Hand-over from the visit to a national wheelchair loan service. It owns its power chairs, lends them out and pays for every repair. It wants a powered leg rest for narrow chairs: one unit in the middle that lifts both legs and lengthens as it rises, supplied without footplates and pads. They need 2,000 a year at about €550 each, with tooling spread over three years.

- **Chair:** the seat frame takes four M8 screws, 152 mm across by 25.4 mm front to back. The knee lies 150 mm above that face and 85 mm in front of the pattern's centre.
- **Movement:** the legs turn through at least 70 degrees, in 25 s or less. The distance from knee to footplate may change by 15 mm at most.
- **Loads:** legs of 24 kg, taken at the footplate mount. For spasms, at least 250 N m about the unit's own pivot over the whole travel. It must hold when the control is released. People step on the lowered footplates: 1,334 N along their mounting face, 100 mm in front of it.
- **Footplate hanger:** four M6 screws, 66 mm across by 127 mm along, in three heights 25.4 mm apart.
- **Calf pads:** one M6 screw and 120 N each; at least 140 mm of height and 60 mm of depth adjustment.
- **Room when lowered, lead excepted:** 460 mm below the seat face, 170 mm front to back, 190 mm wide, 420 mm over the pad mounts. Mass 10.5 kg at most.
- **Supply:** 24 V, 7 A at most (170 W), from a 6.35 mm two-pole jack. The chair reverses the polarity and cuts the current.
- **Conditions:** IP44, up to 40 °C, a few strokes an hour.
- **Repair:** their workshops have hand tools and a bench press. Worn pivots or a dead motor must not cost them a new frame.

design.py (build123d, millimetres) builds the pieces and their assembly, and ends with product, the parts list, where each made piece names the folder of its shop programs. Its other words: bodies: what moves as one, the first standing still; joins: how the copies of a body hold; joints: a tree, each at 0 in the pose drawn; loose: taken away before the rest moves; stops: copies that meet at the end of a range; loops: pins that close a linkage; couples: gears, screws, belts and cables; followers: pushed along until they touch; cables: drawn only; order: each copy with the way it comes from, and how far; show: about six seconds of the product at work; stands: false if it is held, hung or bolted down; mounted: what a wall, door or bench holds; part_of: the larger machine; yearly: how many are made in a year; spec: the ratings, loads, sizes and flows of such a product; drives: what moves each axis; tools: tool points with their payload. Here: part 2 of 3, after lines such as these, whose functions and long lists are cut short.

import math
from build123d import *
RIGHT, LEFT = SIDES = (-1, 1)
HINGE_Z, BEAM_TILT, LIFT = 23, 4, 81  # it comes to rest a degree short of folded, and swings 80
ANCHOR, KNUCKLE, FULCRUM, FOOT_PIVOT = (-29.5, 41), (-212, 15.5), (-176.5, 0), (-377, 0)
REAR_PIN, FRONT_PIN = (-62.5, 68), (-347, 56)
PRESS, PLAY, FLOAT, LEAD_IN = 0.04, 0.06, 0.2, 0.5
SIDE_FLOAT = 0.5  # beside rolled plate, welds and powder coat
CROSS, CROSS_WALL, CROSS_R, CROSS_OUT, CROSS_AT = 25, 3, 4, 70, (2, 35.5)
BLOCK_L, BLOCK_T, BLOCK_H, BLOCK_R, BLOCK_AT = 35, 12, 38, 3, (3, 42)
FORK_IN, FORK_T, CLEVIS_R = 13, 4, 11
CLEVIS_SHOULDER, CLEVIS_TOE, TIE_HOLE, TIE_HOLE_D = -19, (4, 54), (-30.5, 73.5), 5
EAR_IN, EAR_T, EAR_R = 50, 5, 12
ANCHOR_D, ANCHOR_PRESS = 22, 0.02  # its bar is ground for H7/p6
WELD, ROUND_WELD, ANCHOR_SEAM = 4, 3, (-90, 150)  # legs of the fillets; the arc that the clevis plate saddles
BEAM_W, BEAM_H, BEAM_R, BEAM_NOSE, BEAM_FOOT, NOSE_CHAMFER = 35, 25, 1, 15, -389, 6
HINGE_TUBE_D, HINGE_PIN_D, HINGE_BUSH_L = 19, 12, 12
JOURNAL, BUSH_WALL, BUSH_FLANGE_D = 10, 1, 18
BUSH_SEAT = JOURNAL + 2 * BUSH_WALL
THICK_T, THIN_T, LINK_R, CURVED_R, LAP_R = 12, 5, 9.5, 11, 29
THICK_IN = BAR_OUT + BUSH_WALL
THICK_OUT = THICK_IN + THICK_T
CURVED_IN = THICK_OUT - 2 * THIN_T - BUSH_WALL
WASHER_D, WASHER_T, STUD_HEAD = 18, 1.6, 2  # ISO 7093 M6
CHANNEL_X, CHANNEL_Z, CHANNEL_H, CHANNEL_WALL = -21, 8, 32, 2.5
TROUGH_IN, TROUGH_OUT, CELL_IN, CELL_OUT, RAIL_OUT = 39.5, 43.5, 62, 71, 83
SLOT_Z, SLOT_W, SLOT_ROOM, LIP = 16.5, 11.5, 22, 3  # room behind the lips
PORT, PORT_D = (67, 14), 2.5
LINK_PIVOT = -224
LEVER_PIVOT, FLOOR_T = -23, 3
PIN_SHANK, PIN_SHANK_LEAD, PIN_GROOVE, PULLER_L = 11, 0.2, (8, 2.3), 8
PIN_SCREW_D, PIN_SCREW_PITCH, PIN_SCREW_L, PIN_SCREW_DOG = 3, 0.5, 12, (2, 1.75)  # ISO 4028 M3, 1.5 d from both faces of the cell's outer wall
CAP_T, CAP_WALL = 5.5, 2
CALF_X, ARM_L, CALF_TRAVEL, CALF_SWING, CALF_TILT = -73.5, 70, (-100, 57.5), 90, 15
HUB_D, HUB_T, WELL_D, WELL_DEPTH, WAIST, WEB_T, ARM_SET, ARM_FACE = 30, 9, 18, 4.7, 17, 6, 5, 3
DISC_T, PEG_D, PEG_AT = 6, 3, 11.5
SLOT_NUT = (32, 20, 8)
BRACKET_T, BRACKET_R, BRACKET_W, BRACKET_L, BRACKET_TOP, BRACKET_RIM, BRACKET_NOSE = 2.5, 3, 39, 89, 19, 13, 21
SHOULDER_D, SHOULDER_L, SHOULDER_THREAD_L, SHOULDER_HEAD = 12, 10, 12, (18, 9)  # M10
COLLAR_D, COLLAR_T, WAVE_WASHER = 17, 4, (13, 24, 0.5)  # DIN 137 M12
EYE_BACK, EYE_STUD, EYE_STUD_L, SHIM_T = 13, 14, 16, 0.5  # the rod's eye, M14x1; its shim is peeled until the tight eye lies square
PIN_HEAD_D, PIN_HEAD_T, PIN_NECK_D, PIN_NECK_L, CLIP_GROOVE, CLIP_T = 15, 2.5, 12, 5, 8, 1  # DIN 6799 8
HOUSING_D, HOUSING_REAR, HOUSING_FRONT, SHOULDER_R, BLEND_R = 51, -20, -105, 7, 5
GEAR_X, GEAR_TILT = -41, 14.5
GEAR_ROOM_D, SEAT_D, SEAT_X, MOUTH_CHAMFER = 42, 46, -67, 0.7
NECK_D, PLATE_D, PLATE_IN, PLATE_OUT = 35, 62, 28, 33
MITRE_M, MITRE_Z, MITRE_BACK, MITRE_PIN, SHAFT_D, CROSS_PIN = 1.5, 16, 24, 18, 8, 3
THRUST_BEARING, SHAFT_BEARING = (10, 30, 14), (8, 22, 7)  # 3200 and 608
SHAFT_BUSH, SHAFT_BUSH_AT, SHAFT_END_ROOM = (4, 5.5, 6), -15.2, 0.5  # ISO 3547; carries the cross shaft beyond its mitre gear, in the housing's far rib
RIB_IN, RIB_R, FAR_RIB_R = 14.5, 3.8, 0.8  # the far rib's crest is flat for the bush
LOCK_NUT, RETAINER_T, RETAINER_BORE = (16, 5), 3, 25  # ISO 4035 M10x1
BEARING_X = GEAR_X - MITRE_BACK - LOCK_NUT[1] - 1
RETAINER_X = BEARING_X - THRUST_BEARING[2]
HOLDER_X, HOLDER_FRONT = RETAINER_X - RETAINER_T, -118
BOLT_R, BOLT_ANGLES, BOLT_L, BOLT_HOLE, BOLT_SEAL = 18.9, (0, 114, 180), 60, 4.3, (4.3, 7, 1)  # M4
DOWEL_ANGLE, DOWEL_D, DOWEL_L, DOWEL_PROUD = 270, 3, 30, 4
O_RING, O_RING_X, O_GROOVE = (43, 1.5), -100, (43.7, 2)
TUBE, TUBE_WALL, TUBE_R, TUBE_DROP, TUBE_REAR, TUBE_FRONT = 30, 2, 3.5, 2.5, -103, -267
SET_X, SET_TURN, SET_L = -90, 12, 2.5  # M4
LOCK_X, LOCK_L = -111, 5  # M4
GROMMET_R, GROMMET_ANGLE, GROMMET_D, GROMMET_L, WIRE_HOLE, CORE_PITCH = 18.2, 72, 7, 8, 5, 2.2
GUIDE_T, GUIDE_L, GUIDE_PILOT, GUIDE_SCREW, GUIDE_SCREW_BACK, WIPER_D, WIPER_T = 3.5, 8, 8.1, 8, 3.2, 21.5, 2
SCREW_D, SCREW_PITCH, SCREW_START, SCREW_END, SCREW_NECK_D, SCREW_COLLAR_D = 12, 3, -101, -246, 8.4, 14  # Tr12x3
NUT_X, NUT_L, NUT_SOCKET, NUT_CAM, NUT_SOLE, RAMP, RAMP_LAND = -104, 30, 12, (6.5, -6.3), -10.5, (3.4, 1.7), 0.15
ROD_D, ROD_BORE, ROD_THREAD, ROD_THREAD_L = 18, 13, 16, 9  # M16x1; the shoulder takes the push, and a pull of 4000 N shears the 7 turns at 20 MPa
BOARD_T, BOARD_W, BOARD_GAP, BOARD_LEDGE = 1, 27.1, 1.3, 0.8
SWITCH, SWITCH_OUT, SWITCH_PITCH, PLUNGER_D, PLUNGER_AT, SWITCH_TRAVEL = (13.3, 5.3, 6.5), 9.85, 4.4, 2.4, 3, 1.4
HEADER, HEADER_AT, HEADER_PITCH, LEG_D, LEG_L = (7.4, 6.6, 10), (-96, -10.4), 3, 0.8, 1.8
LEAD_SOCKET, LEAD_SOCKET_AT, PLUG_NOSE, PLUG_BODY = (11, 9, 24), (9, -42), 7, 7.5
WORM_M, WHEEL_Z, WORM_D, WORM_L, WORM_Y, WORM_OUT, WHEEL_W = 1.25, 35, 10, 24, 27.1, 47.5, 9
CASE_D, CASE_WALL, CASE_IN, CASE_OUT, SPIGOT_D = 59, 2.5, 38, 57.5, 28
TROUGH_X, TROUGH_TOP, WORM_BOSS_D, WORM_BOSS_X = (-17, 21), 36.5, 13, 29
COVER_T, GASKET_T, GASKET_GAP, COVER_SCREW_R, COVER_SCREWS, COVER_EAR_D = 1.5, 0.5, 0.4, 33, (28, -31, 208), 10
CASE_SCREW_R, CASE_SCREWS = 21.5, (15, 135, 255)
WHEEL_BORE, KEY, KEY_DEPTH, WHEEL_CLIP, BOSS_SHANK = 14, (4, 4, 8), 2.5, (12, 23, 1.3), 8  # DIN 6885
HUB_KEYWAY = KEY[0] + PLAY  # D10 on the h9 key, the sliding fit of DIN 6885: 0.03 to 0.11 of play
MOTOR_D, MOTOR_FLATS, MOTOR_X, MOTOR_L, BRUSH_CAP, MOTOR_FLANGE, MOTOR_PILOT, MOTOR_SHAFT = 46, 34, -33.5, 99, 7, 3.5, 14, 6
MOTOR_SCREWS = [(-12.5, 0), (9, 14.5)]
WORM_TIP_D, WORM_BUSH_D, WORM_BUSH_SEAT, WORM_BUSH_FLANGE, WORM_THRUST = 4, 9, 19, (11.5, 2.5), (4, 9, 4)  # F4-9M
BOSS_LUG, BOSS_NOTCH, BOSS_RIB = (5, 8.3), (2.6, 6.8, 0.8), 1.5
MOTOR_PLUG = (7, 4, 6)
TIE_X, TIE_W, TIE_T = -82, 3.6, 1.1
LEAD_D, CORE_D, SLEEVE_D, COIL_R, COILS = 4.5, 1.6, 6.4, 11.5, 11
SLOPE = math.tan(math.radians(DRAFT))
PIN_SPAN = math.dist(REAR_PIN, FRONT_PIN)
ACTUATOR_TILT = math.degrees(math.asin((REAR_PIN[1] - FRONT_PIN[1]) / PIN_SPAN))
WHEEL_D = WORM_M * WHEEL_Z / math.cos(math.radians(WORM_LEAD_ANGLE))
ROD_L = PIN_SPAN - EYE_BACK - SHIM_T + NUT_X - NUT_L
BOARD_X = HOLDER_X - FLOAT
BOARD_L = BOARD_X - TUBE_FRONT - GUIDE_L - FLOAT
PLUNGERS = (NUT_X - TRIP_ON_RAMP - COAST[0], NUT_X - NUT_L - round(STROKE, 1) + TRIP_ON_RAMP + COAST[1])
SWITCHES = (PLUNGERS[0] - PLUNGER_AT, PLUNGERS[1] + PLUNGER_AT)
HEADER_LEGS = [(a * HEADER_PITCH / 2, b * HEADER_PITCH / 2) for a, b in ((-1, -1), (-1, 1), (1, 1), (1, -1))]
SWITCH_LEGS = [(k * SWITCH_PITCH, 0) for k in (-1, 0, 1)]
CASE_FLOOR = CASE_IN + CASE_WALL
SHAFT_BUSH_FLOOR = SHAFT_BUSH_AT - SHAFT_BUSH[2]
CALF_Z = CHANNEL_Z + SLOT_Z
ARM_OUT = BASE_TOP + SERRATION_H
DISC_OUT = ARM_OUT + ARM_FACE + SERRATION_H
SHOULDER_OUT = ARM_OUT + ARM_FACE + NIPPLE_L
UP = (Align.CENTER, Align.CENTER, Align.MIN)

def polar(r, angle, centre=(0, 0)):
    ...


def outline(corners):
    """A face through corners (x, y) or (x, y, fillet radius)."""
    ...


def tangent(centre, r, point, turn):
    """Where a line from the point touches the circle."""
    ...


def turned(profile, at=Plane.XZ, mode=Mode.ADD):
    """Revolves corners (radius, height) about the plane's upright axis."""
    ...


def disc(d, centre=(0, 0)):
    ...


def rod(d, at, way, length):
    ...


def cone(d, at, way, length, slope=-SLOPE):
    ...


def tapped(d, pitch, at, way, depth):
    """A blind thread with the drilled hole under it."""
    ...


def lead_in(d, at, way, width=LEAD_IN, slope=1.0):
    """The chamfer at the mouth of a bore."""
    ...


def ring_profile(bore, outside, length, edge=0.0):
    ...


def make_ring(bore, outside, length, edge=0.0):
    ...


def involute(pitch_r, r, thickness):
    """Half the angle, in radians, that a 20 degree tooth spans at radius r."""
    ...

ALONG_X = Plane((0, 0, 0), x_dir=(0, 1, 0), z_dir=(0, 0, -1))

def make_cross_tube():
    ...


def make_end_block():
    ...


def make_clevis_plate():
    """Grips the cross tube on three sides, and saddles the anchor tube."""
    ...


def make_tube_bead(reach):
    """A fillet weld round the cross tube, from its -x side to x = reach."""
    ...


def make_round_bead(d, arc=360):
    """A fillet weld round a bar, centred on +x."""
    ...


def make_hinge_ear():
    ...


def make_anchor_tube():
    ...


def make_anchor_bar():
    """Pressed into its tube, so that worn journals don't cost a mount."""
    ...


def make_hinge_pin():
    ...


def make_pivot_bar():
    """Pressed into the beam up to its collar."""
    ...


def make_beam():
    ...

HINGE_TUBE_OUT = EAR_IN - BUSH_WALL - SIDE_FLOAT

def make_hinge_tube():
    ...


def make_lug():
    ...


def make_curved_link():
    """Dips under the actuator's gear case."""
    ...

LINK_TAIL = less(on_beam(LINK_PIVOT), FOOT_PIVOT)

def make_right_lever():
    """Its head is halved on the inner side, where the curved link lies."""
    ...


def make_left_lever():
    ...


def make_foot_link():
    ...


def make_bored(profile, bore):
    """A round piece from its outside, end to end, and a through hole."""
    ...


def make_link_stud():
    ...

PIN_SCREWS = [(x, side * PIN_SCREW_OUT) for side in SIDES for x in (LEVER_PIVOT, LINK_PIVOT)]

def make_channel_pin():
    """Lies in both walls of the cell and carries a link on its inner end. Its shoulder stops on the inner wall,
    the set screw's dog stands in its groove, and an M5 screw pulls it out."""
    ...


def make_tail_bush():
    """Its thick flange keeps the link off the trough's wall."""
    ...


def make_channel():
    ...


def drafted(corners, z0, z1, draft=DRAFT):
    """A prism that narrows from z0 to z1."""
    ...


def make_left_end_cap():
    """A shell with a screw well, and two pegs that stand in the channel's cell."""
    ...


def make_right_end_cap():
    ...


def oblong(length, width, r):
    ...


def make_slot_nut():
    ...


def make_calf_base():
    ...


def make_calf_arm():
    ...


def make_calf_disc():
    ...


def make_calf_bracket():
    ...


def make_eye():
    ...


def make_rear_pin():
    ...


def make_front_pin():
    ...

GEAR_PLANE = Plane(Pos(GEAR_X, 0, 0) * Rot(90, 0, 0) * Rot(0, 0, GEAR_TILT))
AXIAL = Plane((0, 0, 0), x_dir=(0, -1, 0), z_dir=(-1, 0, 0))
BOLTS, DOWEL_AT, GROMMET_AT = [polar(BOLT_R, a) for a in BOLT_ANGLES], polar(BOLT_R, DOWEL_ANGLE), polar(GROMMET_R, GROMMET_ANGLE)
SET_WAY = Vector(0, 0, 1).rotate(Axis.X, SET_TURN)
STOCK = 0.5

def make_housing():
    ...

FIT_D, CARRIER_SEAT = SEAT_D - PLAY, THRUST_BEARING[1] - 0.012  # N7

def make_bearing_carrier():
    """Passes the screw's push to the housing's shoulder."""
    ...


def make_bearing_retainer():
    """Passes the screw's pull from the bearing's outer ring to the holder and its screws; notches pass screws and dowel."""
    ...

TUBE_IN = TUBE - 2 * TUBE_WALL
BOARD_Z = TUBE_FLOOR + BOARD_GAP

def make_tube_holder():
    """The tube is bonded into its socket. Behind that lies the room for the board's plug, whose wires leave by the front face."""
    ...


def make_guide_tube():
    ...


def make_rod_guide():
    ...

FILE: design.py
def make_wiper():
    return make_ring(ROD_D - 0.5, WIPER_D, WIPER_T)


NUT_HALF = TUBE_IN / 2 - FLOAT
NUT_SECTION = [(NUT_HALF, NUT_HALF - TUBE_DROP, 3), (-NUT_HALF, NUT_HALF - TUBE_DROP, 3), (-NUT_HALF, NUT_CAM[1], 1), (-NUT_CAM[0], NUT_CAM[1], 0.3),
               (-NUT_CAM[0], NUT_SOLE, 1), (NUT_HALF, NUT_SOLE, 3)]


def nut_compact():
    """Square, so that the tube keeps it from turning; its ledge works the end switches."""
    with BuildPart() as nut:
        extrude(outline(NUT_SECTION), NUT_L)
        for z, way in ((0, 1), (NUT_L, -1)):
            ramp = Plane.YZ.offset(-NUT_CAM[0] - 1.5) * outline([(NUT_CAM[1], z), (NUT_CAM[1], z + way * RAMP[0]), (NUT_CAM[1] + RAMP_LAND, z + way * RAMP[0]), (NUT_CAM[1] + RAMP[1], z)])
            extrude(ramp, NUT_HALF, dir=(-1, 0, 0), mode=Mode.SUBTRACT)
        Hole((SCREW_D - SCREW_PITCH) / 2)
    return nut.part


def make_drive_nut():
    compact = nut_compact()
    with BuildPart() as nut:
        add(compact)
        Hole(SCREW_D / 2)
        add([rod(ROD_THREAD, (0, 0, NUT_L), (0, 0, -1), NUT_SOCKET - 1.5), rod(ROD_THREAD - 1, (0, 0, NUT_L), (0, 0, -1), NUT_SOCKET)], mode=Mode.SUBTRACT)
    return nut.part


PUSH_ROD = [(ROD_D / 2 - LEAD_IN, ROD_L), (ROD_D / 2, ROD_L - LEAD_IN), (ROD_D / 2, 0), (ROD_THREAD / 2 - 0.65, 0), (ROD_THREAD / 2 - 0.65, -2), (ROD_THREAD / 2, -2),
            (ROD_THREAD / 2, 0.6 - ROD_THREAD_L), (ROD_THREAD / 2 - 0.6, -ROD_THREAD_L)]


def make_push_rod():
    with BuildPart() as tube:
        turned([(ROD_BORE / 2, ROD_L), *PUSH_ROD, (ROD_BORE / 2, -ROD_THREAD_L)])
        add(rod(EYE_STUD, (0, 0, ROD_L), (0, 0, -1), EYE_STUD_L + 2), mode=Mode.SUBTRACT)
    return tube.part


def make_switch_board():
    legs = [(HEADER_AT[0] + a, HEADER_AT[1] + b) for a, b in HEADER_LEGS] + [(x + a, SWITCH_OUT) for x in SWITCHES for a, _ in SWITCH_LEGS]
    with BuildPart() as board:
        Box(BOARD_L, BOARD_W, BOARD_T, align=(Align.MAX, Align.CENTER, Align.MIN))
        with Locations([(x - BOARD_X, y) for x, y in legs]):
            Hole(LEG_D / 2 + 0.15)
    return board.part


# The lead screw: z from the mitre gears' apex
MITRE_FRONT = 9
SCREW_L, SCREW_COLLAR, SCREW_THREAD = GEAR_X - SCREW_END, GEAR_X - RETAINER_X, GEAR_X - SCREW_START
SCREW_FIT, SCREW_RELIEF, TIP_THREAD = THRUST_BEARING[0] + 0.006, GEAR_X - BEARING_X, 10  # k5


def screw_profile():
    """Gear seat, M10x1 for the lock nut, bearing seat, collar, a smooth neck beside the wires, and the Tr12x3."""
    gear, nut, neck, r = (SHAFT_D - 0.02) / 2, THRUST_BEARING[0] / 2, SCREW_NECK_D / 2, SCREW_D / 2
    return [(gear - LEAD_IN, MITRE_FRONT + 1), (gear, MITRE_FRONT + 1 + LEAD_IN), (gear, MITRE_BACK), (nut - 0.6, MITRE_BACK), (nut, MITRE_BACK + 0.6), (nut, SCREW_RELIEF),
            (nut - 0.7, SCREW_RELIEF), (nut - 0.7, SCREW_RELIEF + 2), (SCREW_FIT / 2, SCREW_RELIEF + 2), (SCREW_FIT / 2, SCREW_COLLAR), (SCREW_COLLAR_D / 2, SCREW_COLLAR),
            (SCREW_COLLAR_D / 2, SCREW_COLLAR + 3), (neck, SCREW_COLLAR + 3), (neck, SCREW_THREAD), (r, SCREW_THREAD), (r, SCREW_L - 1.8), (r - 1.8, SCREW_L)]


def make_lead_screw():
    with BuildPart() as screw:
        turned([(0, MITRE_FRONT + 1), *screw_profile(), (0, SCREW_L)])
        add([rod(CROSS_PIN, (-SHAFT_D, 0, MITRE_PIN), (1, 0, 0), 2 * SHAFT_D), tapped(4, 0.7, (0, 0, SCREW_L), (0, 0, -1), TIP_THREAD)], mode=Mode.SUBTRACT)
    return screw.part


# Gear case

EARS = [polar(COVER_SCREW_R, a) for a in COVER_SCREWS]
WORM_PLANE = Plane((0, WORM_Y, WORM_OUT), x_dir=(0, 1, 0), z_dir=(0, 0, -1))


def case_shapes(inset):
    """Round the wheel, and along the worm."""
    (a, b), top = TROUGH_X, TROUGH_TOP - inset
    return CASE_D - 2 * inset, [(a + inset, 0, 1), (b - inset, 0, 1), (b - inset, top, 4 - inset), (a + inset, top, 4 - inset)]


def cover_face():
    d, trough = case_shapes(0)
    with BuildSketch() as face:
        add([disc(d), outline(trough), *[disc(COVER_EAR_D, p) for p in EARS]])
        fillet([v for v in face.vertices() if abs(math.hypot(v.X, v.Y) - d / 2) < 0.01 and abs(v.Y) > 1], 3)
        add([disc(3.4, p) for p in EARS], mode=Mode.SUBTRACT)
    return face.sketch


def make_gear_cover():
    with BuildPart() as cover:
        extrude(cover_face(), COVER_T)
        Hole(BOSS_SHANK / 2)
    return cover.part


def make_gasket():
    d, trough = case_shapes(CASE_WALL + 0.7)
    with BuildPart() as gasket:
        extrude(cover_face(), GASKET_T)
        extrude([disc(d), outline(trough)], GASKET_T, mode=Mode.SUBTRACT)
    return gasket.part


BOSS_R, STAKE_R, STAKE_T = (BOSS_SHANK + PRESS) / 2, 4.6, 0.7
THRUST_BOSS = [(3.5, 4), (4, 3.5), (4, 1.2), (5.5, 1.2), (6, 0.7), (6, 0), (BOSS_R, 0)]


def make_thrust_boss():
    """A rivet bush: its shank is spread behind the cover."""
    return make_bored([*THRUST_BOSS, (BOSS_R, -COVER_T), (STAKE_R, -COVER_T), (STAKE_R, -COVER_T - STAKE_T)], 4)


def case_notches():
    """One in the flange for the motor's plug, and a key notch in the end of the worm's boss; the slides form both."""
    frame, (width, high, _), end = Pos(MOTOR_X, WORM_Y, WORM_OUT) * Rot(0, 90, 0), MOTOR_PLUG, WORM_BOSS_X - MOTOR_X
    return [frame * Pos(0, MOTOR_D / 2) * drafted(oblong(width + 1, 2 * high + 1, 0.8), 0, MOTOR_FLANGE + 0.5, 3),
            frame * Pos(BOSS_NOTCH[1] / 2, 0) * drafted(oblong(BOSS_NOTCH[1], BOSS_NOTCH[0], 0.5), end, end - BOSS_NOTCH[2], 5)]


def gear_case_skin():
    d, trough = case_shapes(0)
    face, half = MOTOR_X + MOTOR_FLANGE, MOTOR_FLATS / 2
    with BuildPart() as flange:
        add(rod(MOTOR_D, (MOTOR_X, WORM_Y, WORM_OUT), (1, 0, 0), MOTOR_FLANGE + 1))
        wedge = [(MOTOR_X, WORM_OUT - half), (face - SLOPE * half, WORM_OUT - half), (face, WORM_OUT), (face - SLOPE * half, WORM_OUT + half), (MOTOR_X, WORM_OUT + half)]
        extrude(Plane.XZ * outline(wedge), 2 * MOTOR_D, both=True, mode=Mode.INTERSECT)
    with BuildPart() as skin:
        for end in (CASE_IN, CASE_OUT):
            way, depth = (0, 0, end - WORM_OUT), abs(end - WORM_OUT)
            add([cone(d + 0.4, (0, 0, WORM_OUT), way, depth), drafted(trough, WORM_OUT, end)])
        add([cone(COVER_EAR_D + 0.4, (*p, WORM_OUT), (0, 0, 1), CASE_OUT - WORM_OUT) for p in EARS])
        turned([(0, MOTOR_X + 1), (8.3, MOTOR_X + 1), (8.3, TROUGH_X[0] + 1), (WORM_BOSS_D / 2, TROUGH_X[0] + 1), (WORM_BOSS_D / 2, WORM_BOSS_X, 0.6), (0, WORM_BOSS_X)], WORM_PLANE)
        add(flange.part)
        lug = [(x, WORM_Y + side * BOSS_LUG[0] / 2, 0.6) for x, side in ((TROUGH_X[1] - 1, -1), (WORM_BOSS_X, -1), (WORM_BOSS_X, 1), (TROUGH_X[1] - 1, 1))]
        add(drafted(lug, WORM_OUT, WORM_OUT - BOSS_LUG[1]) - rod(WORM_BUSH_D, (0, WORM_Y, WORM_OUT), (1, 0, 0), WORM_BOSS_X))
        rib = [(TROUGH_X[1] - 1, EARS[0][1]), (WORM_BOSS_X - 0.6, EARS[0][1]), (WORM_BOSS_X - 0.6, WORM_Y - 5), (TROUGH_X[1] - 1, WORM_Y - 5)]
        add(drafted(rib, WORM_OUT, WORM_OUT + BOSS_RIB, 3))
        web = [(MOTOR_X + 1, 8), (-20, 8), (TROUGH_X[0] + 3, TROUGH_TOP - 1), (MOTOR_X + 1, TROUGH_TOP + 8)]
        add([drafted(web, WORM_OUT, WORM_OUT + way * 1.5, 3) for way in SIDES])
        add(cone(SPIGOT_D + 1.4, (0, 0, CASE_IN), (0, 0, -1), CASE_IN - MITRE_BACK))
        add([cone(10, (*polar(CASE_SCREW_R, a), CASE_IN), (0, 0, -1), CASE_IN - PLATE_OUT) for a in CASE_SCREWS])
        add(case_notches(), mode=Mode.SUBTRACT)
        add([cone(2.3, (*p, CASE_OUT), (0, 0, -1), 8) for p in EARS], mode=Mode.SUBTRACT)
    return skin.part


SHAFT_HOLE, BEARING_FIT = 18.5, SHAFT_BEARING[1] - 0.012  # N7
WORM_ROOM_D, TUNNEL_L, SPOT_FACE_D, SPIGOT_R = 13.4, TROUGH_X[0] + 5 - MOTOR_X, 12, SPIGOT_D / 2 - 0.02


def gear_case_cores():
    """The wheel's room, the bearings' bore and the worm's tunnel, as cast."""
    d, trough = case_shapes(CASE_WALL)
    with BuildPart() as room:
        turned([(0, CASE_OUT), (d / 2, CASE_OUT), (d / 2 - SLOPE * (CASE_OUT - CASE_FLOOR), CASE_FLOOR), (SHAFT_HOLE / 2 + 0.1, CASE_FLOOR), (SHAFT_HOLE / 2, CASE_IN - STOCK), (0, CASE_IN - STOCK)])
        add(drafted([(x, max(y, 15), r) for x, y, r in trough], CASE_OUT, CASE_FLOOR))
    bore = cone(SHAFT_BEARING[1] - 0.6, (0, 0, MITRE_BACK), (0, 0, 1), CASE_IN - STOCK - MITRE_BACK)
    tunnel = cone(WORM_ROOM_D, (MOTOR_X, WORM_Y, WORM_OUT), (1, 0, 0), TUNNEL_L)
    return room.part, bore, tunnel, cone(WORM_BUSH_D - 0.8, (WORM_BOSS_X, WORM_Y, WORM_OUT), (-1, 0, 0), 13)


def make_gear_case():
    skin, cores = gear_case_skin(), gear_case_cores()
    with BuildPart() as case:
        add(skin)
        add(cores, mode=Mode.SUBTRACT)
        turned([(SPIGOT_R, MITRE_BACK + LEAD_IN), (SPIGOT_R - LEAD_IN, MITRE_BACK), (SPIGOT_R + 1, MITRE_BACK), (SPIGOT_R + 1, PLATE_OUT), (SPIGOT_R, PLATE_OUT)], mode=Mode.SUBTRACT)
        add([rod(BEARING_FIT, (0, 0, MITRE_BACK), (0, 0, 1), CASE_IN - MITRE_BACK), lead_in(BEARING_FIT, (0, 0, MITRE_BACK), (0, 0, 1))], mode=Mode.SUBTRACT)
        add(rod(MOTOR_PILOT, (MOTOR_X, WORM_Y, WORM_OUT), (1, 0, 0), TUNNEL_L + 1), mode=Mode.SUBTRACT)
        add([rod(WORM_BUSH_D, (0, WORM_Y, WORM_OUT), (1, 0, 0), WORM_BOSS_X), rod(SPOT_FACE_D, (0, WORM_Y, WORM_OUT), (1, 0, 0), WORM_BUSH_SEAT)], mode=Mode.SUBTRACT)
        for x, y in MOTOR_SCREWS:
            add(rod(4.5, (MOTOR_X, WORM_Y + y, WORM_OUT - x), (1, 0, 0), 6), mode=Mode.SUBTRACT)
        add([rod(3, (*p, CASE_OUT), (0, 0, -1), 8) + rod(2.5, (*p, CASE_OUT), (0, 0, -1), 11) for p in EARS], mode=Mode.SUBTRACT)
        for a in CASE_SCREWS:
            at = (*polar(CASE_SCREW_R, a), CASE_FLOOR)
            add([rod(4.5, at, (0, 0, -1), 10), Pos(0, 0, 1) * cone(11, at, (0, 0, -1), 4, -1)], mode=Mode.SUBTRACT)
    return case.part


WHEEL_IN = WORM_OUT - WHEEL_W / 2
SHAFT_FIT = SHAFT_D + 0.007  # k5
SHAFT_TURN = 180 / MITRE_Z - GEAR_TILT
KEY_FLOOR, KEYWAY_END = WHEEL_BORE / 2 - KEY_DEPTH, WORM_OUT - KEY[2] / 2
WHEEL_CLIP_AT, WHEEL_SEAT = WHEEL_IN + WHEEL_W + FLOAT, (WHEEL_BORE - PLAY) / 2
SHAFT_NECK, SHAFT_JOURNAL = (SHAFT_D - FLOAT) / 2, (SHAFT_BUSH[0] - PLAY) / 2
SHAFT_STEP, SHAFT_END = SHAFT_END_ROOM - RIB_IN, SHAFT_BUSH_FLOOR + SHAFT_END_ROOM
CROSS_SHAFT = [(WHEEL_SEAT - 1, CASE_OUT - 0.5), (WHEEL_SEAT, CASE_OUT - 1.5), (WHEEL_SEAT, WHEEL_CLIP_AT + 1.35), (WHEEL_CLIP[0] / 2, WHEEL_CLIP_AT + 1.35),
               (WHEEL_CLIP[0] / 2, WHEEL_CLIP_AT), (WHEEL_SEAT, WHEEL_CLIP_AT), (WHEEL_SEAT, WHEEL_IN), (WHEEL_BORE / 2 + 1, WHEEL_IN), (WHEEL_BORE / 2 + 1, WHEEL_IN - 3),
               (5.5, WHEEL_IN - 3), (5.5, CASE_IN), (SHAFT_FIT / 2, CASE_IN), (SHAFT_FIT / 2, MITRE_FRONT + LEAD_IN), (SHAFT_NECK, MITRE_FRONT),
               (SHAFT_NECK, SHAFT_STEP + LEAD_IN), (SHAFT_NECK - LEAD_IN, SHAFT_STEP), (SHAFT_JOURNAL, SHAFT_STEP), (SHAFT_JOURNAL, SHAFT_END + LEAD_IN), (SHAFT_JOURNAL - LEAD_IN, SHAFT_END)]


def make_cross_shaft():
    """Runs on both sides of its mitre gear: in the gear case's two bearings, and in the housing's bush. Bearings and gear slip on over its neck."""
    with BuildPart() as shaft:
        turned([(0, CROSS_SHAFT[0][1]), *CROSS_SHAFT, (0, CROSS_SHAFT[-1][1])])
        add(rod(CROSS_PIN, (-SHAFT_D, 0, MITRE_PIN), (1, 0, 0), 2 * SHAFT_D), mode=Mode.SUBTRACT)
        with BuildSketch(Plane.YZ.offset(KEY_FLOOR)):
            with Locations((0, CASE_OUT)):
                SlotCenterToCenter(2 * (CASE_OUT - KEYWAY_END), KEY[0], rotation=90)
        extrude(amount=WHEEL_BORE, mode=Mode.SUBTRACT)
    return shaft.part


WORM_BUSH_L, WORM_BUSH_BORE, THRUST_RECESS, THRUST_SEAT = WORM_BOSS_X - FLOAT - WORM_BUSH_SEAT, 7, 1, WORM_THRUST[1] - 0.01  # N7
WORM_BUSH_R, THRUST_FLOOR = (WORM_BUSH_D + PRESS) / 2, THRUST_RECESS - WORM_BUSH_FLANGE[1]
WORM_BUSH = [(WORM_BUSH_FLANGE[0] / 2, -WORM_BUSH_FLANGE[1]), (WORM_BUSH_FLANGE[0] / 2, 0), (WORM_BUSH_R, 0), (WORM_BUSH_R, WORM_BUSH_L - 0.3), (WORM_BUSH_R - 0.3, WORM_BUSH_L)]


def make_worm_bush():
    """Carries the worm's tip and closes its bore. Its flange holds the thrust bearing, and bears on the case from inside."""
    mouth, up = (0, 0, -WORM_BUSH_FLANGE[1]), (0, 0, 1)
    with BuildPart() as bush:
        turned([(0, mouth[2]), *WORM_BUSH, (0, WORM_BUSH_L)])
        add([rod(THRUST_SEAT, mouth, up, THRUST_RECESS), rod(WORM_TIP_D, mouth, up, WORM_BUSH_BORE - mouth[2]),
             rod(WORM_TIP_D - 0.2, mouth, up, WORM_BUSH_BORE + 0.6 - mouth[2])], mode=Mode.SUBTRACT)
    return bush.part


# Bought parts

BACKLASH, WORM_LEAD = 0.1, math.pi * WHEEL_D / WHEEL_Z


def toothed(flanks, teeth):
    """A closed wire of teeth from rows (radius, angle of one flank, angle of the other, z), root to tip."""
    edges = []
    for k in range(teeth):
        side = lambda i, n=k: [Vector(*polar(row[0], 360 * n / teeth + row[i]), row[3]) for row in flanks]
        up, down = side(1), side(2)[::-1]
        edges += [Edge.make_spline(up), Edge.make_line(up[-1], down[0]), Edge.make_spline(down), Edge.make_line(down[-1], side(1, k + 1)[0])]
    return Wire(edges)


def worm_gap(r, z, way):
    """How far, in degrees, the worm's thread sweeps to one side of a gap of the wheel at radius r and height z."""
    deepest, angles = WORM_Y - math.sqrt((WORM_D / 2 + 1.4 * WORM_M) ** 2 - z * z), []
    for k in range(41):
        y = deepest + (r - deepest) * k / 40
        half = WORM_LEAD / 4 + BACKLASH / 2 - (math.hypot(WORM_Y - y, z) - WORM_D / 2) * math.tan(math.radians(20))
        flank = half + way * WORM_LEAD * math.atan2(z, WORM_Y - y) / math.tau
        angles += [math.asin(x / r) + (flank - x) / (WHEEL_D / 2) for x in (side * math.sqrt(max(r * r - y * y, 0)) for side in SIDES)]
    return math.degrees(max(angles))


def make_worm_wheel():
    """Throated: its teeth wrap round the worm and touch it along lines."""
    sections = []
    for z in (WHEEL_W * k / 6 for k in range(-3, 4)):
        root, throat = (WORM_Y - math.sqrt(max((WORM_D / 2 + k * WORM_M) ** 2 - z * z, 0)) for k in (1.3, -0.95))
        radii = [root + (min(throat, WHEEL_D / 2 + 1.4 * WORM_M) - root) * k / 5 for k in range(6)]
        sections.append(toothed([(r, worm_gap(r, z, 1) - 180 / WHEEL_Z, 180 / WHEEL_Z - worm_gap(r, z, -1), z) for r in radii], WHEEL_Z))
    with BuildPart() as wheel:
        add(Solid.make_loft(sections, ruled=True))
        Hole(WHEEL_BORE / 2)
        Box(KEY_FLOOR + KEY[1] + 0.3, HUB_KEYWAY, WHEEL_W, align=(Align.MIN, Align.CENTER, Align.CENTER), mode=Mode.SUBTRACT)
    return wheel.part


def make_key():
    with BuildPart() as key:
        Box(KEY[1], KEY[0], KEY[2], align=(Align.MIN, Align.CENTER, Align.CENTER))
    return key.part


def make_mitre_gear():
    """The cones' apex is the origin."""
    r, lean = MITRE_M * MITRE_Z / 2, math.sqrt(0.5)
    back = r / lean
    spots = [(r + k * MITRE_M * lean, math.degrees(involute(back, back + k * MITRE_M, math.pi * MITRE_M / 2 - 0.1)) / lean, r - k * MITRE_M * lean) for k in (-1.25, -0.6, 0, 0.5, 1)]
    with BuildPart() as gear:
        add(Solid.make_loft([toothed([(radius * z / height, -a, a, z) for radius, a, height in spots], MITRE_Z) for z in (6, 14)], ruled=True))
        turned([(0, MITRE_FRONT), (16.5 - MITRE_FRONT, MITRE_FRONT), (10, 6.5), (15, 2 * r - 15), (10.2, 2 * r - 10.2), (0, 2 * r - 10.2)], mode=Mode.INTERSECT)
        turned([(0, 13), (9, 13), (9, MITRE_BACK - 1), (6, MITRE_BACK - 1), (6, MITRE_BACK), (0, MITRE_BACK)])
        Hole(SHAFT_D / 2)
        add([lead_in(SHAFT_D, (0, 0, MITRE_BACK), (0, 0, -1)), rod(CROSS_PIN, (-10, 0, MITRE_PIN), (1, 0, 0), 20)], mode=Mode.SUBTRACT)
    return gear.part


def make_inner_ring(bore, outside, width):
    return make_ring(bore, bore + 0.32 * (outside - bore), width)


def make_outer_ring(bore, outside, width):
    return make_ring(bore + 0.32 * (outside - bore) + 0.1, outside, width) - make_ring(0, outside - 3.5, 0.3) - Pos(0, 0, width - 0.3) * make_ring(0, outside - 3.5, 0.3)


def can_section(grow=0.0):
    with BuildSketch() as section:
        Circle(MOTOR_D / 2 + grow)
        Rectangle(MOTOR_FLATS + 2 * grow, 2 * MOTOR_D, mode=Mode.INTERSECT)
        fillet(section.vertices(), 5 + grow)
    return section.sketch


WORM_SHOULDER = WORM_BUSH_SEAT + THRUST_FLOOR - WORM_THRUST[2] - MOTOR_X
ARMATURE_D, ARMATURE = 29, (-82, -26)


def motor_plug_section(grip=0.0):
    """A dovetail with one corner off, so that it enters one way only."""
    half, top, bottom = (MOTOR_PLUG[0] + grip) / 2, MOTOR_D / 2, MOTOR_D / 2 - MOTOR_PLUG[1]
    return outline([(-half, bottom), (half - 1, bottom), (half, bottom + 1), (half - 0.6, top), (0.6 - half, top)])


def make_motor_plug():
    with BuildPart() as plug:
        extrude(motor_plug_section(PRESS), -MOTOR_PLUG[2])
    return plug.part


def make_motor_can():
    """Flat-sided can with magnets, brush cap and brushes; z along the shaft, from the flange."""
    with BuildPart() as can:
        extrude(can_section(), -MOTOR_L)
        fillet(can.faces().sort_by(Axis.Z)[0].edges(), 4)
        for z in (-BRUSH_CAP, -2.2):
            extrude(Pos(0, 0, z) * (can_section(1) - can_section(-0.5)), 0.6, mode=Mode.SUBTRACT)
        with Locations([(side * MOTOR_FLATS / 2, -4, -BRUSH_CAP + 2) for side in SIDES]):
            Box(1.4, 7, 3, mode=Mode.SUBTRACT)
        extrude(Pos(0, 0, -BRUSH_CAP - 1) * can_section(-1.8), BRUSH_CAP + 7 - MOTOR_L, mode=Mode.SUBTRACT)
        with BuildSketch(Plane.XY.offset(ARMATURE[0])):
            Circle(MOTOR_D / 2 - 1)
            Circle(ARMATURE_D / 2 + 0.5, mode=Mode.SUBTRACT)
            Rectangle(25, MOTOR_D, mode=Mode.INTERSECT)
        extrude(amount=ARMATURE[1] - ARMATURE[0])
        with Locations([(0, side * 12.1, -BRUSH_CAP - 4) for side in SIDES]):
            Box(5, 12, 8)
        add(rod(MOTOR_PILOT - 0.02, (0, 0, 0), (0, 0, 1), 3))
        extrude(motor_plug_section(), -MOTOR_PLUG[2], mode=Mode.SUBTRACT)
        add([rod(MOTOR_SHAFT + PLAY, (0, 0, 1.5 - MOTOR_L), (0, 0, 1), MOTOR_L + 2), *[rod(4, (*p, 0), (0, 0, -1), 8) for p in MOTOR_SCREWS]], mode=Mode.SUBTRACT)
    return can.part


def make_motor_rotor():
    """Armature, commutator and shaft, with a right-hand single-start worm."""
    lead = WORM_LEAD
    tip, root, turns = WORM_D / 2 + WORM_M, WORM_D / 2 - 1.25 * WORM_M, round(WORM_L / lead)
    half = lambda r: 360 * (lead / 4 - (r - WORM_D / 2) * math.tan(math.radians(20))) / lead
    radii = [root + (tip - root) * k / 6 for k in range(7)]
    up, down = ([Vector(polar(r, 90 + way * half(r))) for r in radii] for way in SIDES)
    section = Face(Wire([Edge.make_spline(up), Edge.make_three_point_arc(up[-1], (0, tip), down[-1]), Edge.make_spline(down[::-1]), Edge.make_three_point_arc(down[0], (0, -root), up[0])]))
    start = -MOTOR_X - turns * lead / 2
    half_turn = Solid.extrude_linear_with_rotation(section, (0, 0, 0), (0, 0, lead / 2), 180)
    r = MOTOR_SHAFT / 2
    with BuildPart() as rotor:
        turned([(0, 1.6 - MOTOR_L), (r, 1.6 - MOTOR_L), (r, ARMATURE[0] - 7), (11, ARMATURE[0] - 6), (ARMATURE_D / 2, ARMATURE[0]), (ARMATURE_D / 2, ARMATURE[1]), (11, ARMATURE[1] + 6),
                (6, ARMATURE[1] + 7), (6, -BRUSH_CAP - 1.1), (r, -BRUSH_CAP - 1.1), (r, start), (0, start)])
        add([Pos(0, 0, start + k * lead / 2) * Rot(0, 0, 180 * k) * half_turn for k in range(2 * turns)], clean=False)
        add([rod(MOTOR_SHAFT, (0, 0, start + turns * lead), (0, 0, 1), WORM_SHOULDER - start - turns * lead),
             rod(WORM_TIP_D - 0.02, (0, 0, WORM_SHOULDER), (0, 0, 1), WORM_THRUST[2] - THRUST_FLOOR + WORM_BUSH_BORE - 1)], clean=False)
    return rotor.part


def make_flanged_bush(bore, length, flange):
    r = (bore + PRESS) / 2 + BUSH_WALL
    return make_bored([(r - 0.3, length), (r, length - LEAD_IN), (r, 0), (flange / 2, 0), (flange / 2, -BUSH_WALL)], bore)


def make_screw(d, length, head, socket=0.0):
    """head: its corners from the shank outward; without a socket it has a cross recess."""
    top = head[-1][1]
    with BuildPart() as screw:
        turned([(0, -length), (0.4 * d, -length), (d / 2, 0.1 * d - length), *head, (0, top)])
        with BuildSketch(Plane.XY.offset(top)):
            if socket:
                RegularPolygon(socket / 2, 6, major_radius=False)
            else:
                Rectangle(d, d / 4)
                Rectangle(d / 4, d)
        extrude(amount=-0.45 * d, mode=Mode.SUBTRACT)
    return screw.part

def make_button_screw(d, length):
    across, socket = {3: (5.7, 2), 4: (7.6, 2.5), 6: (10.5, 4), 8: (14, 5)}[d]
    return make_screw(d, length, [(d / 2, 0), (across / 2, 0), (across / 2, 0.08 * d), (0.41 * across, 0.41 * d, 0.7 * d), (0.6 * socket, 0.55 * d)], socket)


def make_cap_screw(d, length):
    return make_screw(d, length, [(d / 2, 0), (0.875 * d, 0), (0.875 * d, d, d / 10)], 0.75 * d)


def make_shoulder_screw():
    """Its origin is the face that the shoulder stands on; the head is knurled."""
    r, (across, high) = (SHOULDER_D - 0.04) / 2, SHOULDER_HEAD
    plain = make_screw(10, SHOULDER_THREAD_L, [(5, 0), (r, 0), (r, SHOULDER_L), (across / 2, SHOULDER_L), (across / 2, SHOULDER_L + high, 1)], 6)
    with BuildPart() as screw:
        add(plain)
        with BuildSketch(Plane.XY.offset(SHOULDER_L + 2)):
            with PolarLocations(across / 2, 48):
                Rectangle(0.5, 0.5, rotation=45)
        extrude(amount=high, mode=Mode.SUBTRACT)
    return screw.part


def make_dog_screw(d, length):
    plain, (across, long) = make_set_screw(d, length - PIN_SCREW_DOG[1]), PIN_SCREW_DOG
    with BuildPart() as screw:
        add([plain, rod(across, (0, 0, -length), (0, 0, 1), long)])
    return screw.part


def make_lock_nut():
    across, high = LOCK_NUT
    with BuildPart() as nut:
        with BuildSketch():
            RegularPolygon(across / 2, 6, major_radius=False)
        extrude(amount=high)
        turned(ring_profile(THRUST_BEARING[0], across + 3.4, high, 1.7), mode=Mode.INTERSECT)
    return nut.part


def make_o_ring():
    with BuildPart() as ring:
        Torus(sum(O_RING) / 2, O_RING[1] / 2)
    return ring.part


def make_countersunk_screw(d, length):
    return make_screw(d, length, [(d / 2, -0.62 * d), (1.12 * d, 0)], 0.625 * d)


def make_set_screw(d, length):
    return make_screw(d, length, [(d / 2, 0)], d / 2)


def make_pan_screw(d, length, across, high):
    return make_screw(d, length, [(d / 2, 0), (across / 2, 0), (across / 2, high, 0.55 * high)])


def make_e_clip(groove, outside, thickness):
    with BuildPart() as clip:
        with BuildSketch():
            Circle(outside / 2)
            Circle(groove / 2, mode=Mode.SUBTRACT)
            add(outline([(0, groove / 3), (0, -groove / 3), (groove, -0.56 * groove), (groove, 0.56 * groove)]), mode=Mode.SUBTRACT)
        extrude(amount=thickness)
    return clip.part


PLUNGER_L, PLUNGER_TOP = 4, NUT_CAM[1] - BOARD_Z - BOARD_T


def make_switch():
    with BuildPart() as switch:
        Box(*SWITCH, align=UP)
        low, up = PLUNGER_TOP - PLUNGER_L, (0, 0, 1)
        add([rod(PLUNGER_D + 0.1, (PLUNGER_AT, 0, low), up, PLUNGER_L), rod(PLUNGER_D + 1.1, (PLUNGER_AT, 0, low - FLOAT), up, FLOAT + 1 + SWITCH_TRAVEL)], mode=Mode.SUBTRACT)
        extrude([disc(LEG_D, p) for p in SWITCH_LEGS], -LEG_L)
    return switch.part


def make_plunger():
    r = PLUNGER_D / 2
    return make_bored([(r, PLUNGER_L, 1), (r, 1), (r + 0.5, 1), (r + 0.5, 0)], 0)


def keyed(length, width, inset):
    """A plug's section, with one corner off."""
    a, b = length / 2 - inset, width / 2 - inset
    return outline([(-a, -b), (a, -b), (a, b), (1.5 - a, b), (-a, b - 1.5)])


BARB = 0.5


def make_socket(length, width, high, legs=()):
    """Keyed, with a barb on its +x side for the plug's latch."""
    x = length / 2
    with BuildPart() as socket:
        Box(length, width, high, align=UP)
        extrude(Pos(0, 0, high) * keyed(length, width, 0.8), -PLUG_NOSE, mode=Mode.SUBTRACT)
        extrude(Plane.XZ * outline([(x, high - 3), (x + BARB + 0.1, high - 3), (x, high - 1)]), 1, both=True)
        for p in legs:
            extrude(disc(LEG_D, p), -LEG_L)
    return socket.part


def make_latched_plug(length, width):
    """Its origin is the socket's mouth."""
    x, arm = length / 2, length / 2 + BARB + FLOAT
    latch = [(x, PLUG_BODY), (x, PLUG_BODY - 1.5), (arm, PLUG_BODY - 1.5), (arm, -3.1), (x + 0.1, -3.1), (arm, -4.8), (arm + 0.9, -4.8), (arm + 0.9, PLUG_BODY)]
    with BuildPart() as plug:
        Box(length, width, PLUG_BODY, align=UP)
        extrude(keyed(length, width, 0.85), FLOAT - PLUG_NOSE)
        extrude(Plane.XZ * outline(latch), 1.5, both=True)
    return plug.part


LABEL_T = 0.1
LEAD_ON_CAN = (-MOTOR_FLATS / 2 - LABEL_T - LEAD_D / 2, 3)


def make_label(length, width):
    with BuildPart() as label:
        with BuildSketch():
            RectangleRounded(length, width, 2)
        extrude(amount=LABEL_T)
    return label.part


def make_cable_tie():
    def band(grow):
        flank = [(-MOTOR_FLATS / 2 - grow, side * 13.2) for side in SIDES]
        r = LEAD_D / 2 + grow
        return can_section(grow) + disc(2 * r, LEAD_ON_CAN) + outline([flank[0], tangent(LEAD_ON_CAN, r, flank[0], -1), tangent(LEAD_ON_CAN, r, flank[1], 1), flank[1], (0, 0)])
    outside, inside = band(TIE_T), band(0)
    with BuildPart() as tie:
        extrude(outside, TIE_W / 2, both=True)
        with Locations((0, MOTOR_D / 2 + 2.5)):
            Box(6, 5, 6)
            Box(1.4, 3, 7, mode=Mode.SUBTRACT)
        extrude(inside, TIE_W, both=True, mode=Mode.SUBTRACT)
    return tie.part


# 6.35 mm two-pole plug, IEC 60603-11: its finger along z, its grip along x
PLUG_D, PLUG_L, PLUG_NECK, GRIP_D, GRIP_L = 6.35, 30.5, 9.5, 16, 67


def make_plug_finger():
    r = PLUG_D / 2
    return make_bored([(0.4, PLUG_L), (3, PLUG_L - 3.2, 1), (2, PLUG_L - 6, 1), (r, PLUG_L - 7), (r, -4)], 0)


def make_plug_grip():
    r = GRIP_D / 2
    grooves = [p for x in (40, 42.5) for p in ((r, x), (r - 0.5, x + 0.3), (r - 0.5, x + 0.9), (r, x + 1.2))]
    with BuildPart() as grip:
        turned([(0, 0), (r - 1.8, 0), (r - 1.2, 10), (r - 0.7, 10.5), *grooves, (r, 47), (5.6, 56), (5, 56), (4.6, GRIP_L), (LEAD_D / 2, GRIP_L), (LEAD_D / 2, 45), (0, 45)], ALONG_X)
        turned([(0, -6), (r - 1, -6, 3), (r - 1, 4), (5.2, PLUG_NECK, 0.8), (PLUG_D / 2, PLUG_NECK), (PLUG_D / 2, PLUG_NECK - 4), (0, PLUG_NECK - 4)])
        add(rod(PLUG_D, (0, 0, PLUG_NECK - 4), (0, 0, 1), 4), mode=Mode.SUBTRACT)
        for a in (45, 135, 225, 315):
            with BuildSketch(Plane.XY.rotated((a, 0, 0)).offset(r - 0.9)):
                with Locations((26, 0)):
                    SlotOverall(21, 3.6)
            extrude(amount=1, mode=Mode.SUBTRACT)
    return grip.part


SLEEVE_WAY = [(3, 39.8, 60), (15, 39.9, 57), (27, 38.4, 50), (32, 33, 39), (27, 31, 27)]


CORES = [(a * CORE_PITCH / 2, b * CORE_PITCH / 2) for a, b in ((1, -1), (-1, -1), (-1, 1), (1, 1))]


def make_grommet():
    """A rubber bung that seals and grips each of the four cores in a hole of its own."""
    with BuildPart() as grommet:
        turned(ring_profile(0, GROMMET_D + 0.8, GROMMET_L, LEAD_IN))
        with Locations(CORES):
            Hole(CORE_D / 2)
    return grommet.part


# Where things stand

BEAM = Pos(0, 0, HINGE_Z) * Rot(0, BEAM_TILT, 0)
CHANNEL = Pos(CHANNEL_X, 0, CHANNEL_Z)
ACTUATOR = BEAM * Pos(REAR_PIN[0], 0, REAR_PIN[1]) * Rot(0, -ACTUATOR_TILT, 0)
GEARS = ACTUATOR * GEAR_PLANE.location
MOTOR = GEARS * Pos(MOTOR_X, WORM_Y, WORM_OUT) * Rot(0, 90, 0)
BOARD = ACTUATOR * Pos(0, 0, BOARD_Z + BOARD_T)
BOARD_PLUG = BOARD * Pos(*HEADER_AT, HEADER[2])
LEAD_PLUG = MOTOR * Pos(MOTOR_FLATS / 2 + LEAD_SOCKET[1] / 2, LEAD_SOCKET_AT[0], LEAD_SOCKET_AT[1] + LEAD_SOCKET[2]) * Rot(0, 0, 90)
PLUG = Pos(-178, -204.5, 11.3) * Rot(0, 0, 115) * Rot(0, -12, 0) * Rot(103.5, 0, 0)


def outward(at, out, side, frame=BEAM):
    """z points away from the middle plane."""
    return frame * Pos(at[0], side * out, at[1]) * Rot(-90 * side, 0, 0)


def plate(at, inner, thickness, side):
    """A flat piece, the same way up on both sides."""
    return outward(at, inner if side == RIGHT else -inner - thickness, RIGHT)


def along(x):
    return ACTUATOR * Pos(x, 0, 0) * AXIAL.location


def radial(x, way, r):
    return ACTUATOR * Plane(Vector(x, 0, 0) + way * r, z_dir=way).location


def calf(x, out, side):
    return outward((CALF_X + x, SLOT_Z), RAIL_OUT + out, side, CHANNEL)


def upright(side):
    return Rot(0, 0, 180 * (side == LEFT))


def spot(place, *point):
    return [round(v, 3) for v in (place * Pos(*point or (0, 0, 0))).position]


def heading(place, *way):
    return [round(v, 6) for v in (place * Pos(*way)).position - place.position]


if __name__ == "__main__":
    block, clevis, ear, lug, bar = make_end_block(), make_clevis_plate(), make_hinge_ear(), make_lug(), make_pivot_bar()
    curved, foot_link, stud = make_curved_link(), make_foot_link(), make_link_stud()
    hinge_bush = make_flanged_bush(HINGE_PIN_D, HINGE_BUSH_L - BUSH_WALL, 20)
    short_bush, long_bush = (make_flanged_bush(JOURNAL, n, BUSH_FLANGE_D) for n in (THIN_T, THICK_T - BUSH_WALL))
    washer, link_screw, hinge_screw = make_ring(6.4, WASHER_D, WASHER_T), make_button_screw(6, 12), make_button_screw(8, 16)
    tail_bush, channel_pin, pin_screw, cap_screw = make_tail_bush(), make_channel_pin(), make_dog_screw(PIN_SCREW_D, PIN_SCREW_L), make_button_screw(3, 12)
    slot_nut, base, arm, calf_disc, bracket = make_slot_nut(), make_calf_base(), make_calf_arm(), make_calf_disc(), make_calf_bracket()
    arm_screw, wave, collar, bracket_screw = make_button_screw(8, 22), make_ring(*WAVE_WASHER), make_ring(SHOULDER_D + FLOAT, COLLAR_D, COLLAR_T), make_shoulder_screw()
    eye_bush, clip, mitre, cross_pin = make_ring(JOURNAL, BUSH_SEAT + PRESS, 20, 0.3), make_e_clip(CLIP_GROOVE, 16, CLIP_T), make_mitre_gear(), make_ring(1.8, CROSS_PIN, 16)
    inner_608, outer_608 = make_inner_ring(*SHAFT_BEARING), make_outer_ring(*SHAFT_BEARING)
    case_screw, cover_screw, motor_screw = make_countersunk_screw(4, 12), make_pan_screw(3, 8, 5.6, 2.4), make_pan_screw(4, 10, 8, 3.1)
    switch, plunger, bolt, bolt_seal = make_switch(), make_plunger(), make_cap_screw(4, BOLT_L), make_ring(*BOLT_SEAL)
    clevis_bead, block_bead = make_tube_bead(CLEVIS_TOE[0] - CROSS_AT[0]), make_tube_bead(CROSS / 2 - CROSS_R)
    anchor_bead, hinge_bead = make_round_bead(ANCHOR_D, ANCHOR_SEAM[1] - ANCHOR_SEAM[0]), make_round_bead(HINGE_TUBE_D)
    thrust_ring = WORM_THRUST[2] / 2
    link_ends = [(p, out + SIDE_FLOAT, s) for s in SIDES for p, out in ((ANCHOR, CURVED_IN + THIN_T), (KNUCKLE, THICK_OUT), (FULCRUM, THICK_OUT), (FOOT_PIVOT, THICK_OUT))]
    pivots = [((x, SLOT_Z), s) for s in SIDES for x in (LEVER_PIVOT, LINK_PIVOT)]
    shafts = [along(GEAR_X), GEARS * Rot(0, 0, SHAFT_TURN)]
    cover_top = CASE_OUT + GASKET_GAP + COVER_T
    assembly = Compound(children=[
        outward(CROSS_AT, 0, RIGHT) * make_cross_tube(),  # Cross tube-1
        *[BEAM * Pos(BLOCK_AT[0], s * (CROSS_OUT + BLOCK_T / 2), BLOCK_AT[1]) * block for s in SIDES],  # End block
        *[plate((0, 0), FORK_IN, FORK_T, s) * clevis for s in SIDES],  # Clevis plate
        *[plate((0, 0), EAR_IN, EAR_T, s) * ear for s in SIDES],  # Hinge ear
        outward(ANCHOR, 0, RIGHT) * make_anchor_tube(),  # Anchor tube-1
        outward(ANCHOR, 0, RIGHT) * make_anchor_bar(),  # Anchor bar-1
        *[outward(CROSS_AT, -CROSS_OUT, -s) * Rot(0, 0, 90 * -s) * block_bead for s in SIDES],  # Block bead
        *[outward(CROSS_AT, out, way * s) * clevis_bead for s in SIDES for out, way in ((FORK_IN + FORK_T, 1), (-FORK_IN, -1))],  # Clevis bead
        *[outward(ANCHOR, FORK_IN + FORK_T, s) * Rot(0, 0, -s * sum(ANCHOR_SEAM) / 2) * anchor_bead for s in SIDES],  # Anchor bead
        outward((0, 0), 0, RIGHT) * make_hinge_pin(),  # Hinge pin-1
        *[outward((0, 0), EAR_IN + EAR_T, s) * hinge_screw for s in SIDES],  # Hinge screw
        outward((0, 0), 0, RIGHT) * make_beam(),  # Beam-1
        outward((0, 0), -HINGE_TUBE_OUT, RIGHT) * make_hinge_tube(),  # Hinge tube-1
        *[outward((0, 0), BEAM_W / 2, s) * hinge_bead for s in SIDES],  # Hinge bead
        *[outward((0, 0), -HINGE_TUBE_OUT, -s) * hinge_bush for s in SIDES],  # Hinge bush
        *[plate(FRONT_PIN, FORK_IN, FORK_T, s) * lug for s in SIDES],  # Lug
        *[outward(p, 0, RIGHT) * bar for p in (FULCRUM, FOOT_PIVOT)],  # Pivot bar
        *[plate(ANCHOR, CURVED_IN, THIN_T, s) * curved for s in SIDES],  # Curved link
        *[outward(KNUCKLE, CURVED_IN, s) * stud for s in SIDES],  # Link stud
        plate(FULCRUM, THICK_IN, THICK_T, RIGHT) * make_right_lever(),  # Right lever-1
        plate(FULCRUM, THICK_IN, THICK_T, LEFT) * make_left_lever(),  # Left lever-1
        *[plate(FOOT_PIVOT, THICK_IN, THICK_T, s) * Rot(0, 0, math.degrees(math.atan2(LINK_TAIL[1], LINK_TAIL[0]))) * foot_link for s in SIDES],  # Foot link
        *[outward(p, out, s) * short_bush for s in SIDES for p, out in ((ANCHOR, CURVED_IN), (KNUCKLE, THICK_OUT - THIN_T))],  # Short bush
        *[outward(p, THICK_IN, s) * long_bush for s in SIDES for p in (FULCRUM, FOOT_PIVOT)],  # Long bush
        *[outward(p, out, s) * washer for p, out, s in link_ends],  # Link washer
        *[outward(p, out + WASHER_T, s) * link_screw for p, out, s in link_ends],  # Link screw
        CHANNEL * make_channel(),  # Channel-1
        *[outward(p, -THICK_OUT, -s, CHANNEL) * tail_bush for p, s in pivots],  # Tail bush
        *[outward(p, THICK_IN, s, CHANNEL) * channel_pin for p, s in pivots],  # Channel pin
        *[CHANNEL * Pos(*p, SLOT_Z - PIN_GROOVE[0] / 2 - PIN_SCREW_L) * Rot(180, 0, 0) * pin_screw for p in PIN_SCREWS],  # Pin screw
        CHANNEL * Plane.YZ.location * make_right_end_cap(),  # Right end cap-1
        CHANNEL * Plane.YZ.location * make_left_end_cap(),  # Left end cap-1
        *[CHANNEL * Plane.YZ.location * Pos(s * PORT[0], PORT[1], CAP_T - CAP_WALL) * cap_screw for s in SIDES],  # End cap screw
        *[calf(0, -LIP - SLOT_NUT[2], s) * slot_nut for s in SIDES],  # Slot nut
        *[calf(0, 0, s) * base for s in SIDES],  # Calf base
        *[calf(0, ARM_OUT, s) * arm for s in SIDES],  # Calf arm
        *[calf(0, ARM_OUT + HUB_T - WELL_DEPTH, s) * arm_screw for s in SIDES],  # Arm screw
        *[calf(-ARM_L, DISC_OUT, s) * upright(s) * calf_disc for s in SIDES],  # Calf disc
        *[calf(-ARM_L, DISC_OUT + DISC_T, s) * upright(s) * Pos(0, -CALF_Z) * Rot(90, 180, 0) * bracket for s in SIDES],  # Calf bracket
        *[calf(-ARM_L, DISC_OUT + DISC_T + BRACKET_T, s) * wave for s in SIDES],  # Wave washer
        *[calf(-ARM_L, SHOULDER_OUT + SHOULDER_L - COLLAR_T, s) * collar for s in SIDES],  # Bracket collar
        *[calf(-ARM_L, SHOULDER_OUT, s) * bracket_screw for s in SIDES],  # Bracket screw
        ACTUATOR * make_housing(),  # Housing-1
        ACTUATOR * Pos(-PIN_SPAN, 0, 0) * Rot(0, -90, 0) * make_eye(),  # Eye-1
        along(NUT_X - NUT_L - ROD_L) * make_ring(EYE_STUD + 0.1, ROD_D, SHIM_T),  # Eye shim-1
        *[outward(p, -10, RIGHT) * eye_bush for p in (REAR_PIN, FRONT_PIN)],  # Eye bush
        outward(REAR_PIN, -FORK_IN - FORK_T, LEFT) * make_rear_pin(),  # Rear pin-1
        outward(FRONT_PIN, -FORK_IN - FORK_T, LEFT) * make_front_pin(),  # Front pin-1
        *[outward(p, FORK_IN + FORK_T + SIDE_FLOAT, LEFT) * Rot(0, 0, 90) * clip for p in (REAR_PIN, FRONT_PIN)],  # Pin clip
        radial(GEAR_X, Vector(0, 0, 1), HOUSING_D / 2 - 0.5) * make_set_screw(5, 5),  # Grease plug-1
        along(SEAT_X) * make_bearing_carrier(),  # Bearing carrier-1
        along(BEARING_X) * make_outer_ring(*THRUST_BEARING),  # Thrust bearing outer-1
        along(BEARING_X) * make_inner_ring(*THRUST_BEARING),  # Thrust bearing inner-1
        along(SEAT_X + DOWEL_PROUD) * Pos(*DOWEL_AT) * make_ring(0, DOWEL_D, DOWEL_L, 0.3),  # Dowel-1
        along(RETAINER_X) * make_bearing_retainer(),  # Bearing retainer-1
        along(GEAR_X) * make_lead_screw(),  # Lead screw-1
        along(BEARING_X + LOCK_NUT[1]) * make_lock_nut(),  # Lock nut-1
        *[place * mitre for place in shafts],  # Mitre gear
        *[place * Pos(-8, 0, MITRE_PIN) * Rot(0, 90, 0) * cross_pin for place in shafts],  # Gear pin
        along(SCREW_END) * make_ring(4.3, SCREW_D, WASHER_T),  # Tip stop-1
        along(SCREW_END - WASHER_T) * make_button_screw(4, 8),  # Tip screw-1
        along(HOLDER_X) * make_tube_holder(),  # Tube holder-1
        along(TUBE_REAR) * make_guide_tube(),  # Guide tube-1
        along(O_RING_X) * make_o_ring(),  # Holder seal-1
        *[along(HOLDER_FRONT) * Pos(*p) * bolt_seal for p in BOLTS],  # Seal washer
        *[along(HOLDER_FRONT - BOLT_SEAL[2]) * Pos(*p) * bolt for p in BOLTS],  # Holder screw
        radial(SET_X, SET_WAY, FIT_D / 2 + SET_L) * make_set_screw(4, SET_L),  # Holder set screw-1
        radial(LOCK_X, Vector(0, 0, -1), TUBE / 2 + TUBE_DROP + LOCK_L) * make_set_screw(4, LOCK_L),  # Bottom lock screw-1
        along(NUT_X) * make_drive_nut(),  # Drive nut-1
        along(NUT_X - NUT_L) * make_push_rod(),  # Push rod-1
        along(TUBE_FRONT) * make_rod_guide(),  # Rod guide-1
        along(TUBE_FRONT - GUIDE_T + WIPER_T) * make_wiper(),  # Wiper-1
        Pos(0, GUIDE_SCREW) * radial(TUBE_FRONT + GUIDE_SCREW_BACK, Vector(0, 0, -1), TUBE / 2 + TUBE_DROP) * make_pan_screw(2.9, 9.5, 5.5, 2.4),  # Guide screw-1
        ACTUATOR * Pos(BOARD_X, 0, BOARD_Z) * make_switch_board(),  # Switch board-1
        *[BOARD * Pos(x, SWITCH_OUT) * Rot(0, 0, 180 * k) * switch for k, x in enumerate(SWITCHES)],  # End switch
        *[BOARD * Pos(x, SWITCH_OUT, PLUNGER_TOP - PLUNGER_L + k * SWITCH_TRAVEL) * plunger for k, x in enumerate(PLUNGERS)],  # Switch plunger
        BOARD * Pos(*HEADER_AT) * make_socket(*HEADER, HEADER_LEGS),  # Board socket-1
        BOARD_PLUG * make_latched_plug(*HEADER[:2]),  # Board plug-1
        along(HOLDER_FRONT + GROMMET_L) * Pos(*GROMMET_AT) * make_grommet(),  # Grommet-1
        GEARS * make_gear_case(),  # Gear case-1
        *[GEARS * Pos(*polar(CASE_SCREW_R, a), CASE_FLOOR) * case_screw for a in CASE_SCREWS],  # Case screw
        *[GEARS * Pos(0, 0, CASE_IN - k * SHAFT_BEARING[2]) * outer_608 for k in (1, 2)],  # Shaft bearing outer
        *[GEARS * Pos(0, 0, CASE_IN - k * SHAFT_BEARING[2]) * inner_608 for k in (1, 2)],  # Shaft bearing inner
        GEARS * Pos(0, 0, SHAFT_BUSH_FLOOR) * make_ring(SHAFT_BUSH[0], SHAFT_BUSH[1] + PRESS, SHAFT_BUSH[2], 0.2),  # Shaft bush-1
        shafts[1] * make_cross_shaft(),  # Cross shaft-1
        shafts[1] * Pos(KEY_FLOOR, 0, WORM_OUT) * make_key(),  # Wheel key-1
        shafts[1] * Pos(0, 0, WORM_OUT) * make_worm_wheel(),  # Worm wheel-1
        shafts[1] * Pos(0, 0, WHEEL_CLIP_AT) * Rot(0, 0, 180) * make_e_clip(*WHEEL_CLIP),  # Wheel clip-1
        MOTOR * Pos(0, 0, WORM_BUSH_SEAT - MOTOR_X) * make_worm_bush(),  # Worm bush-1
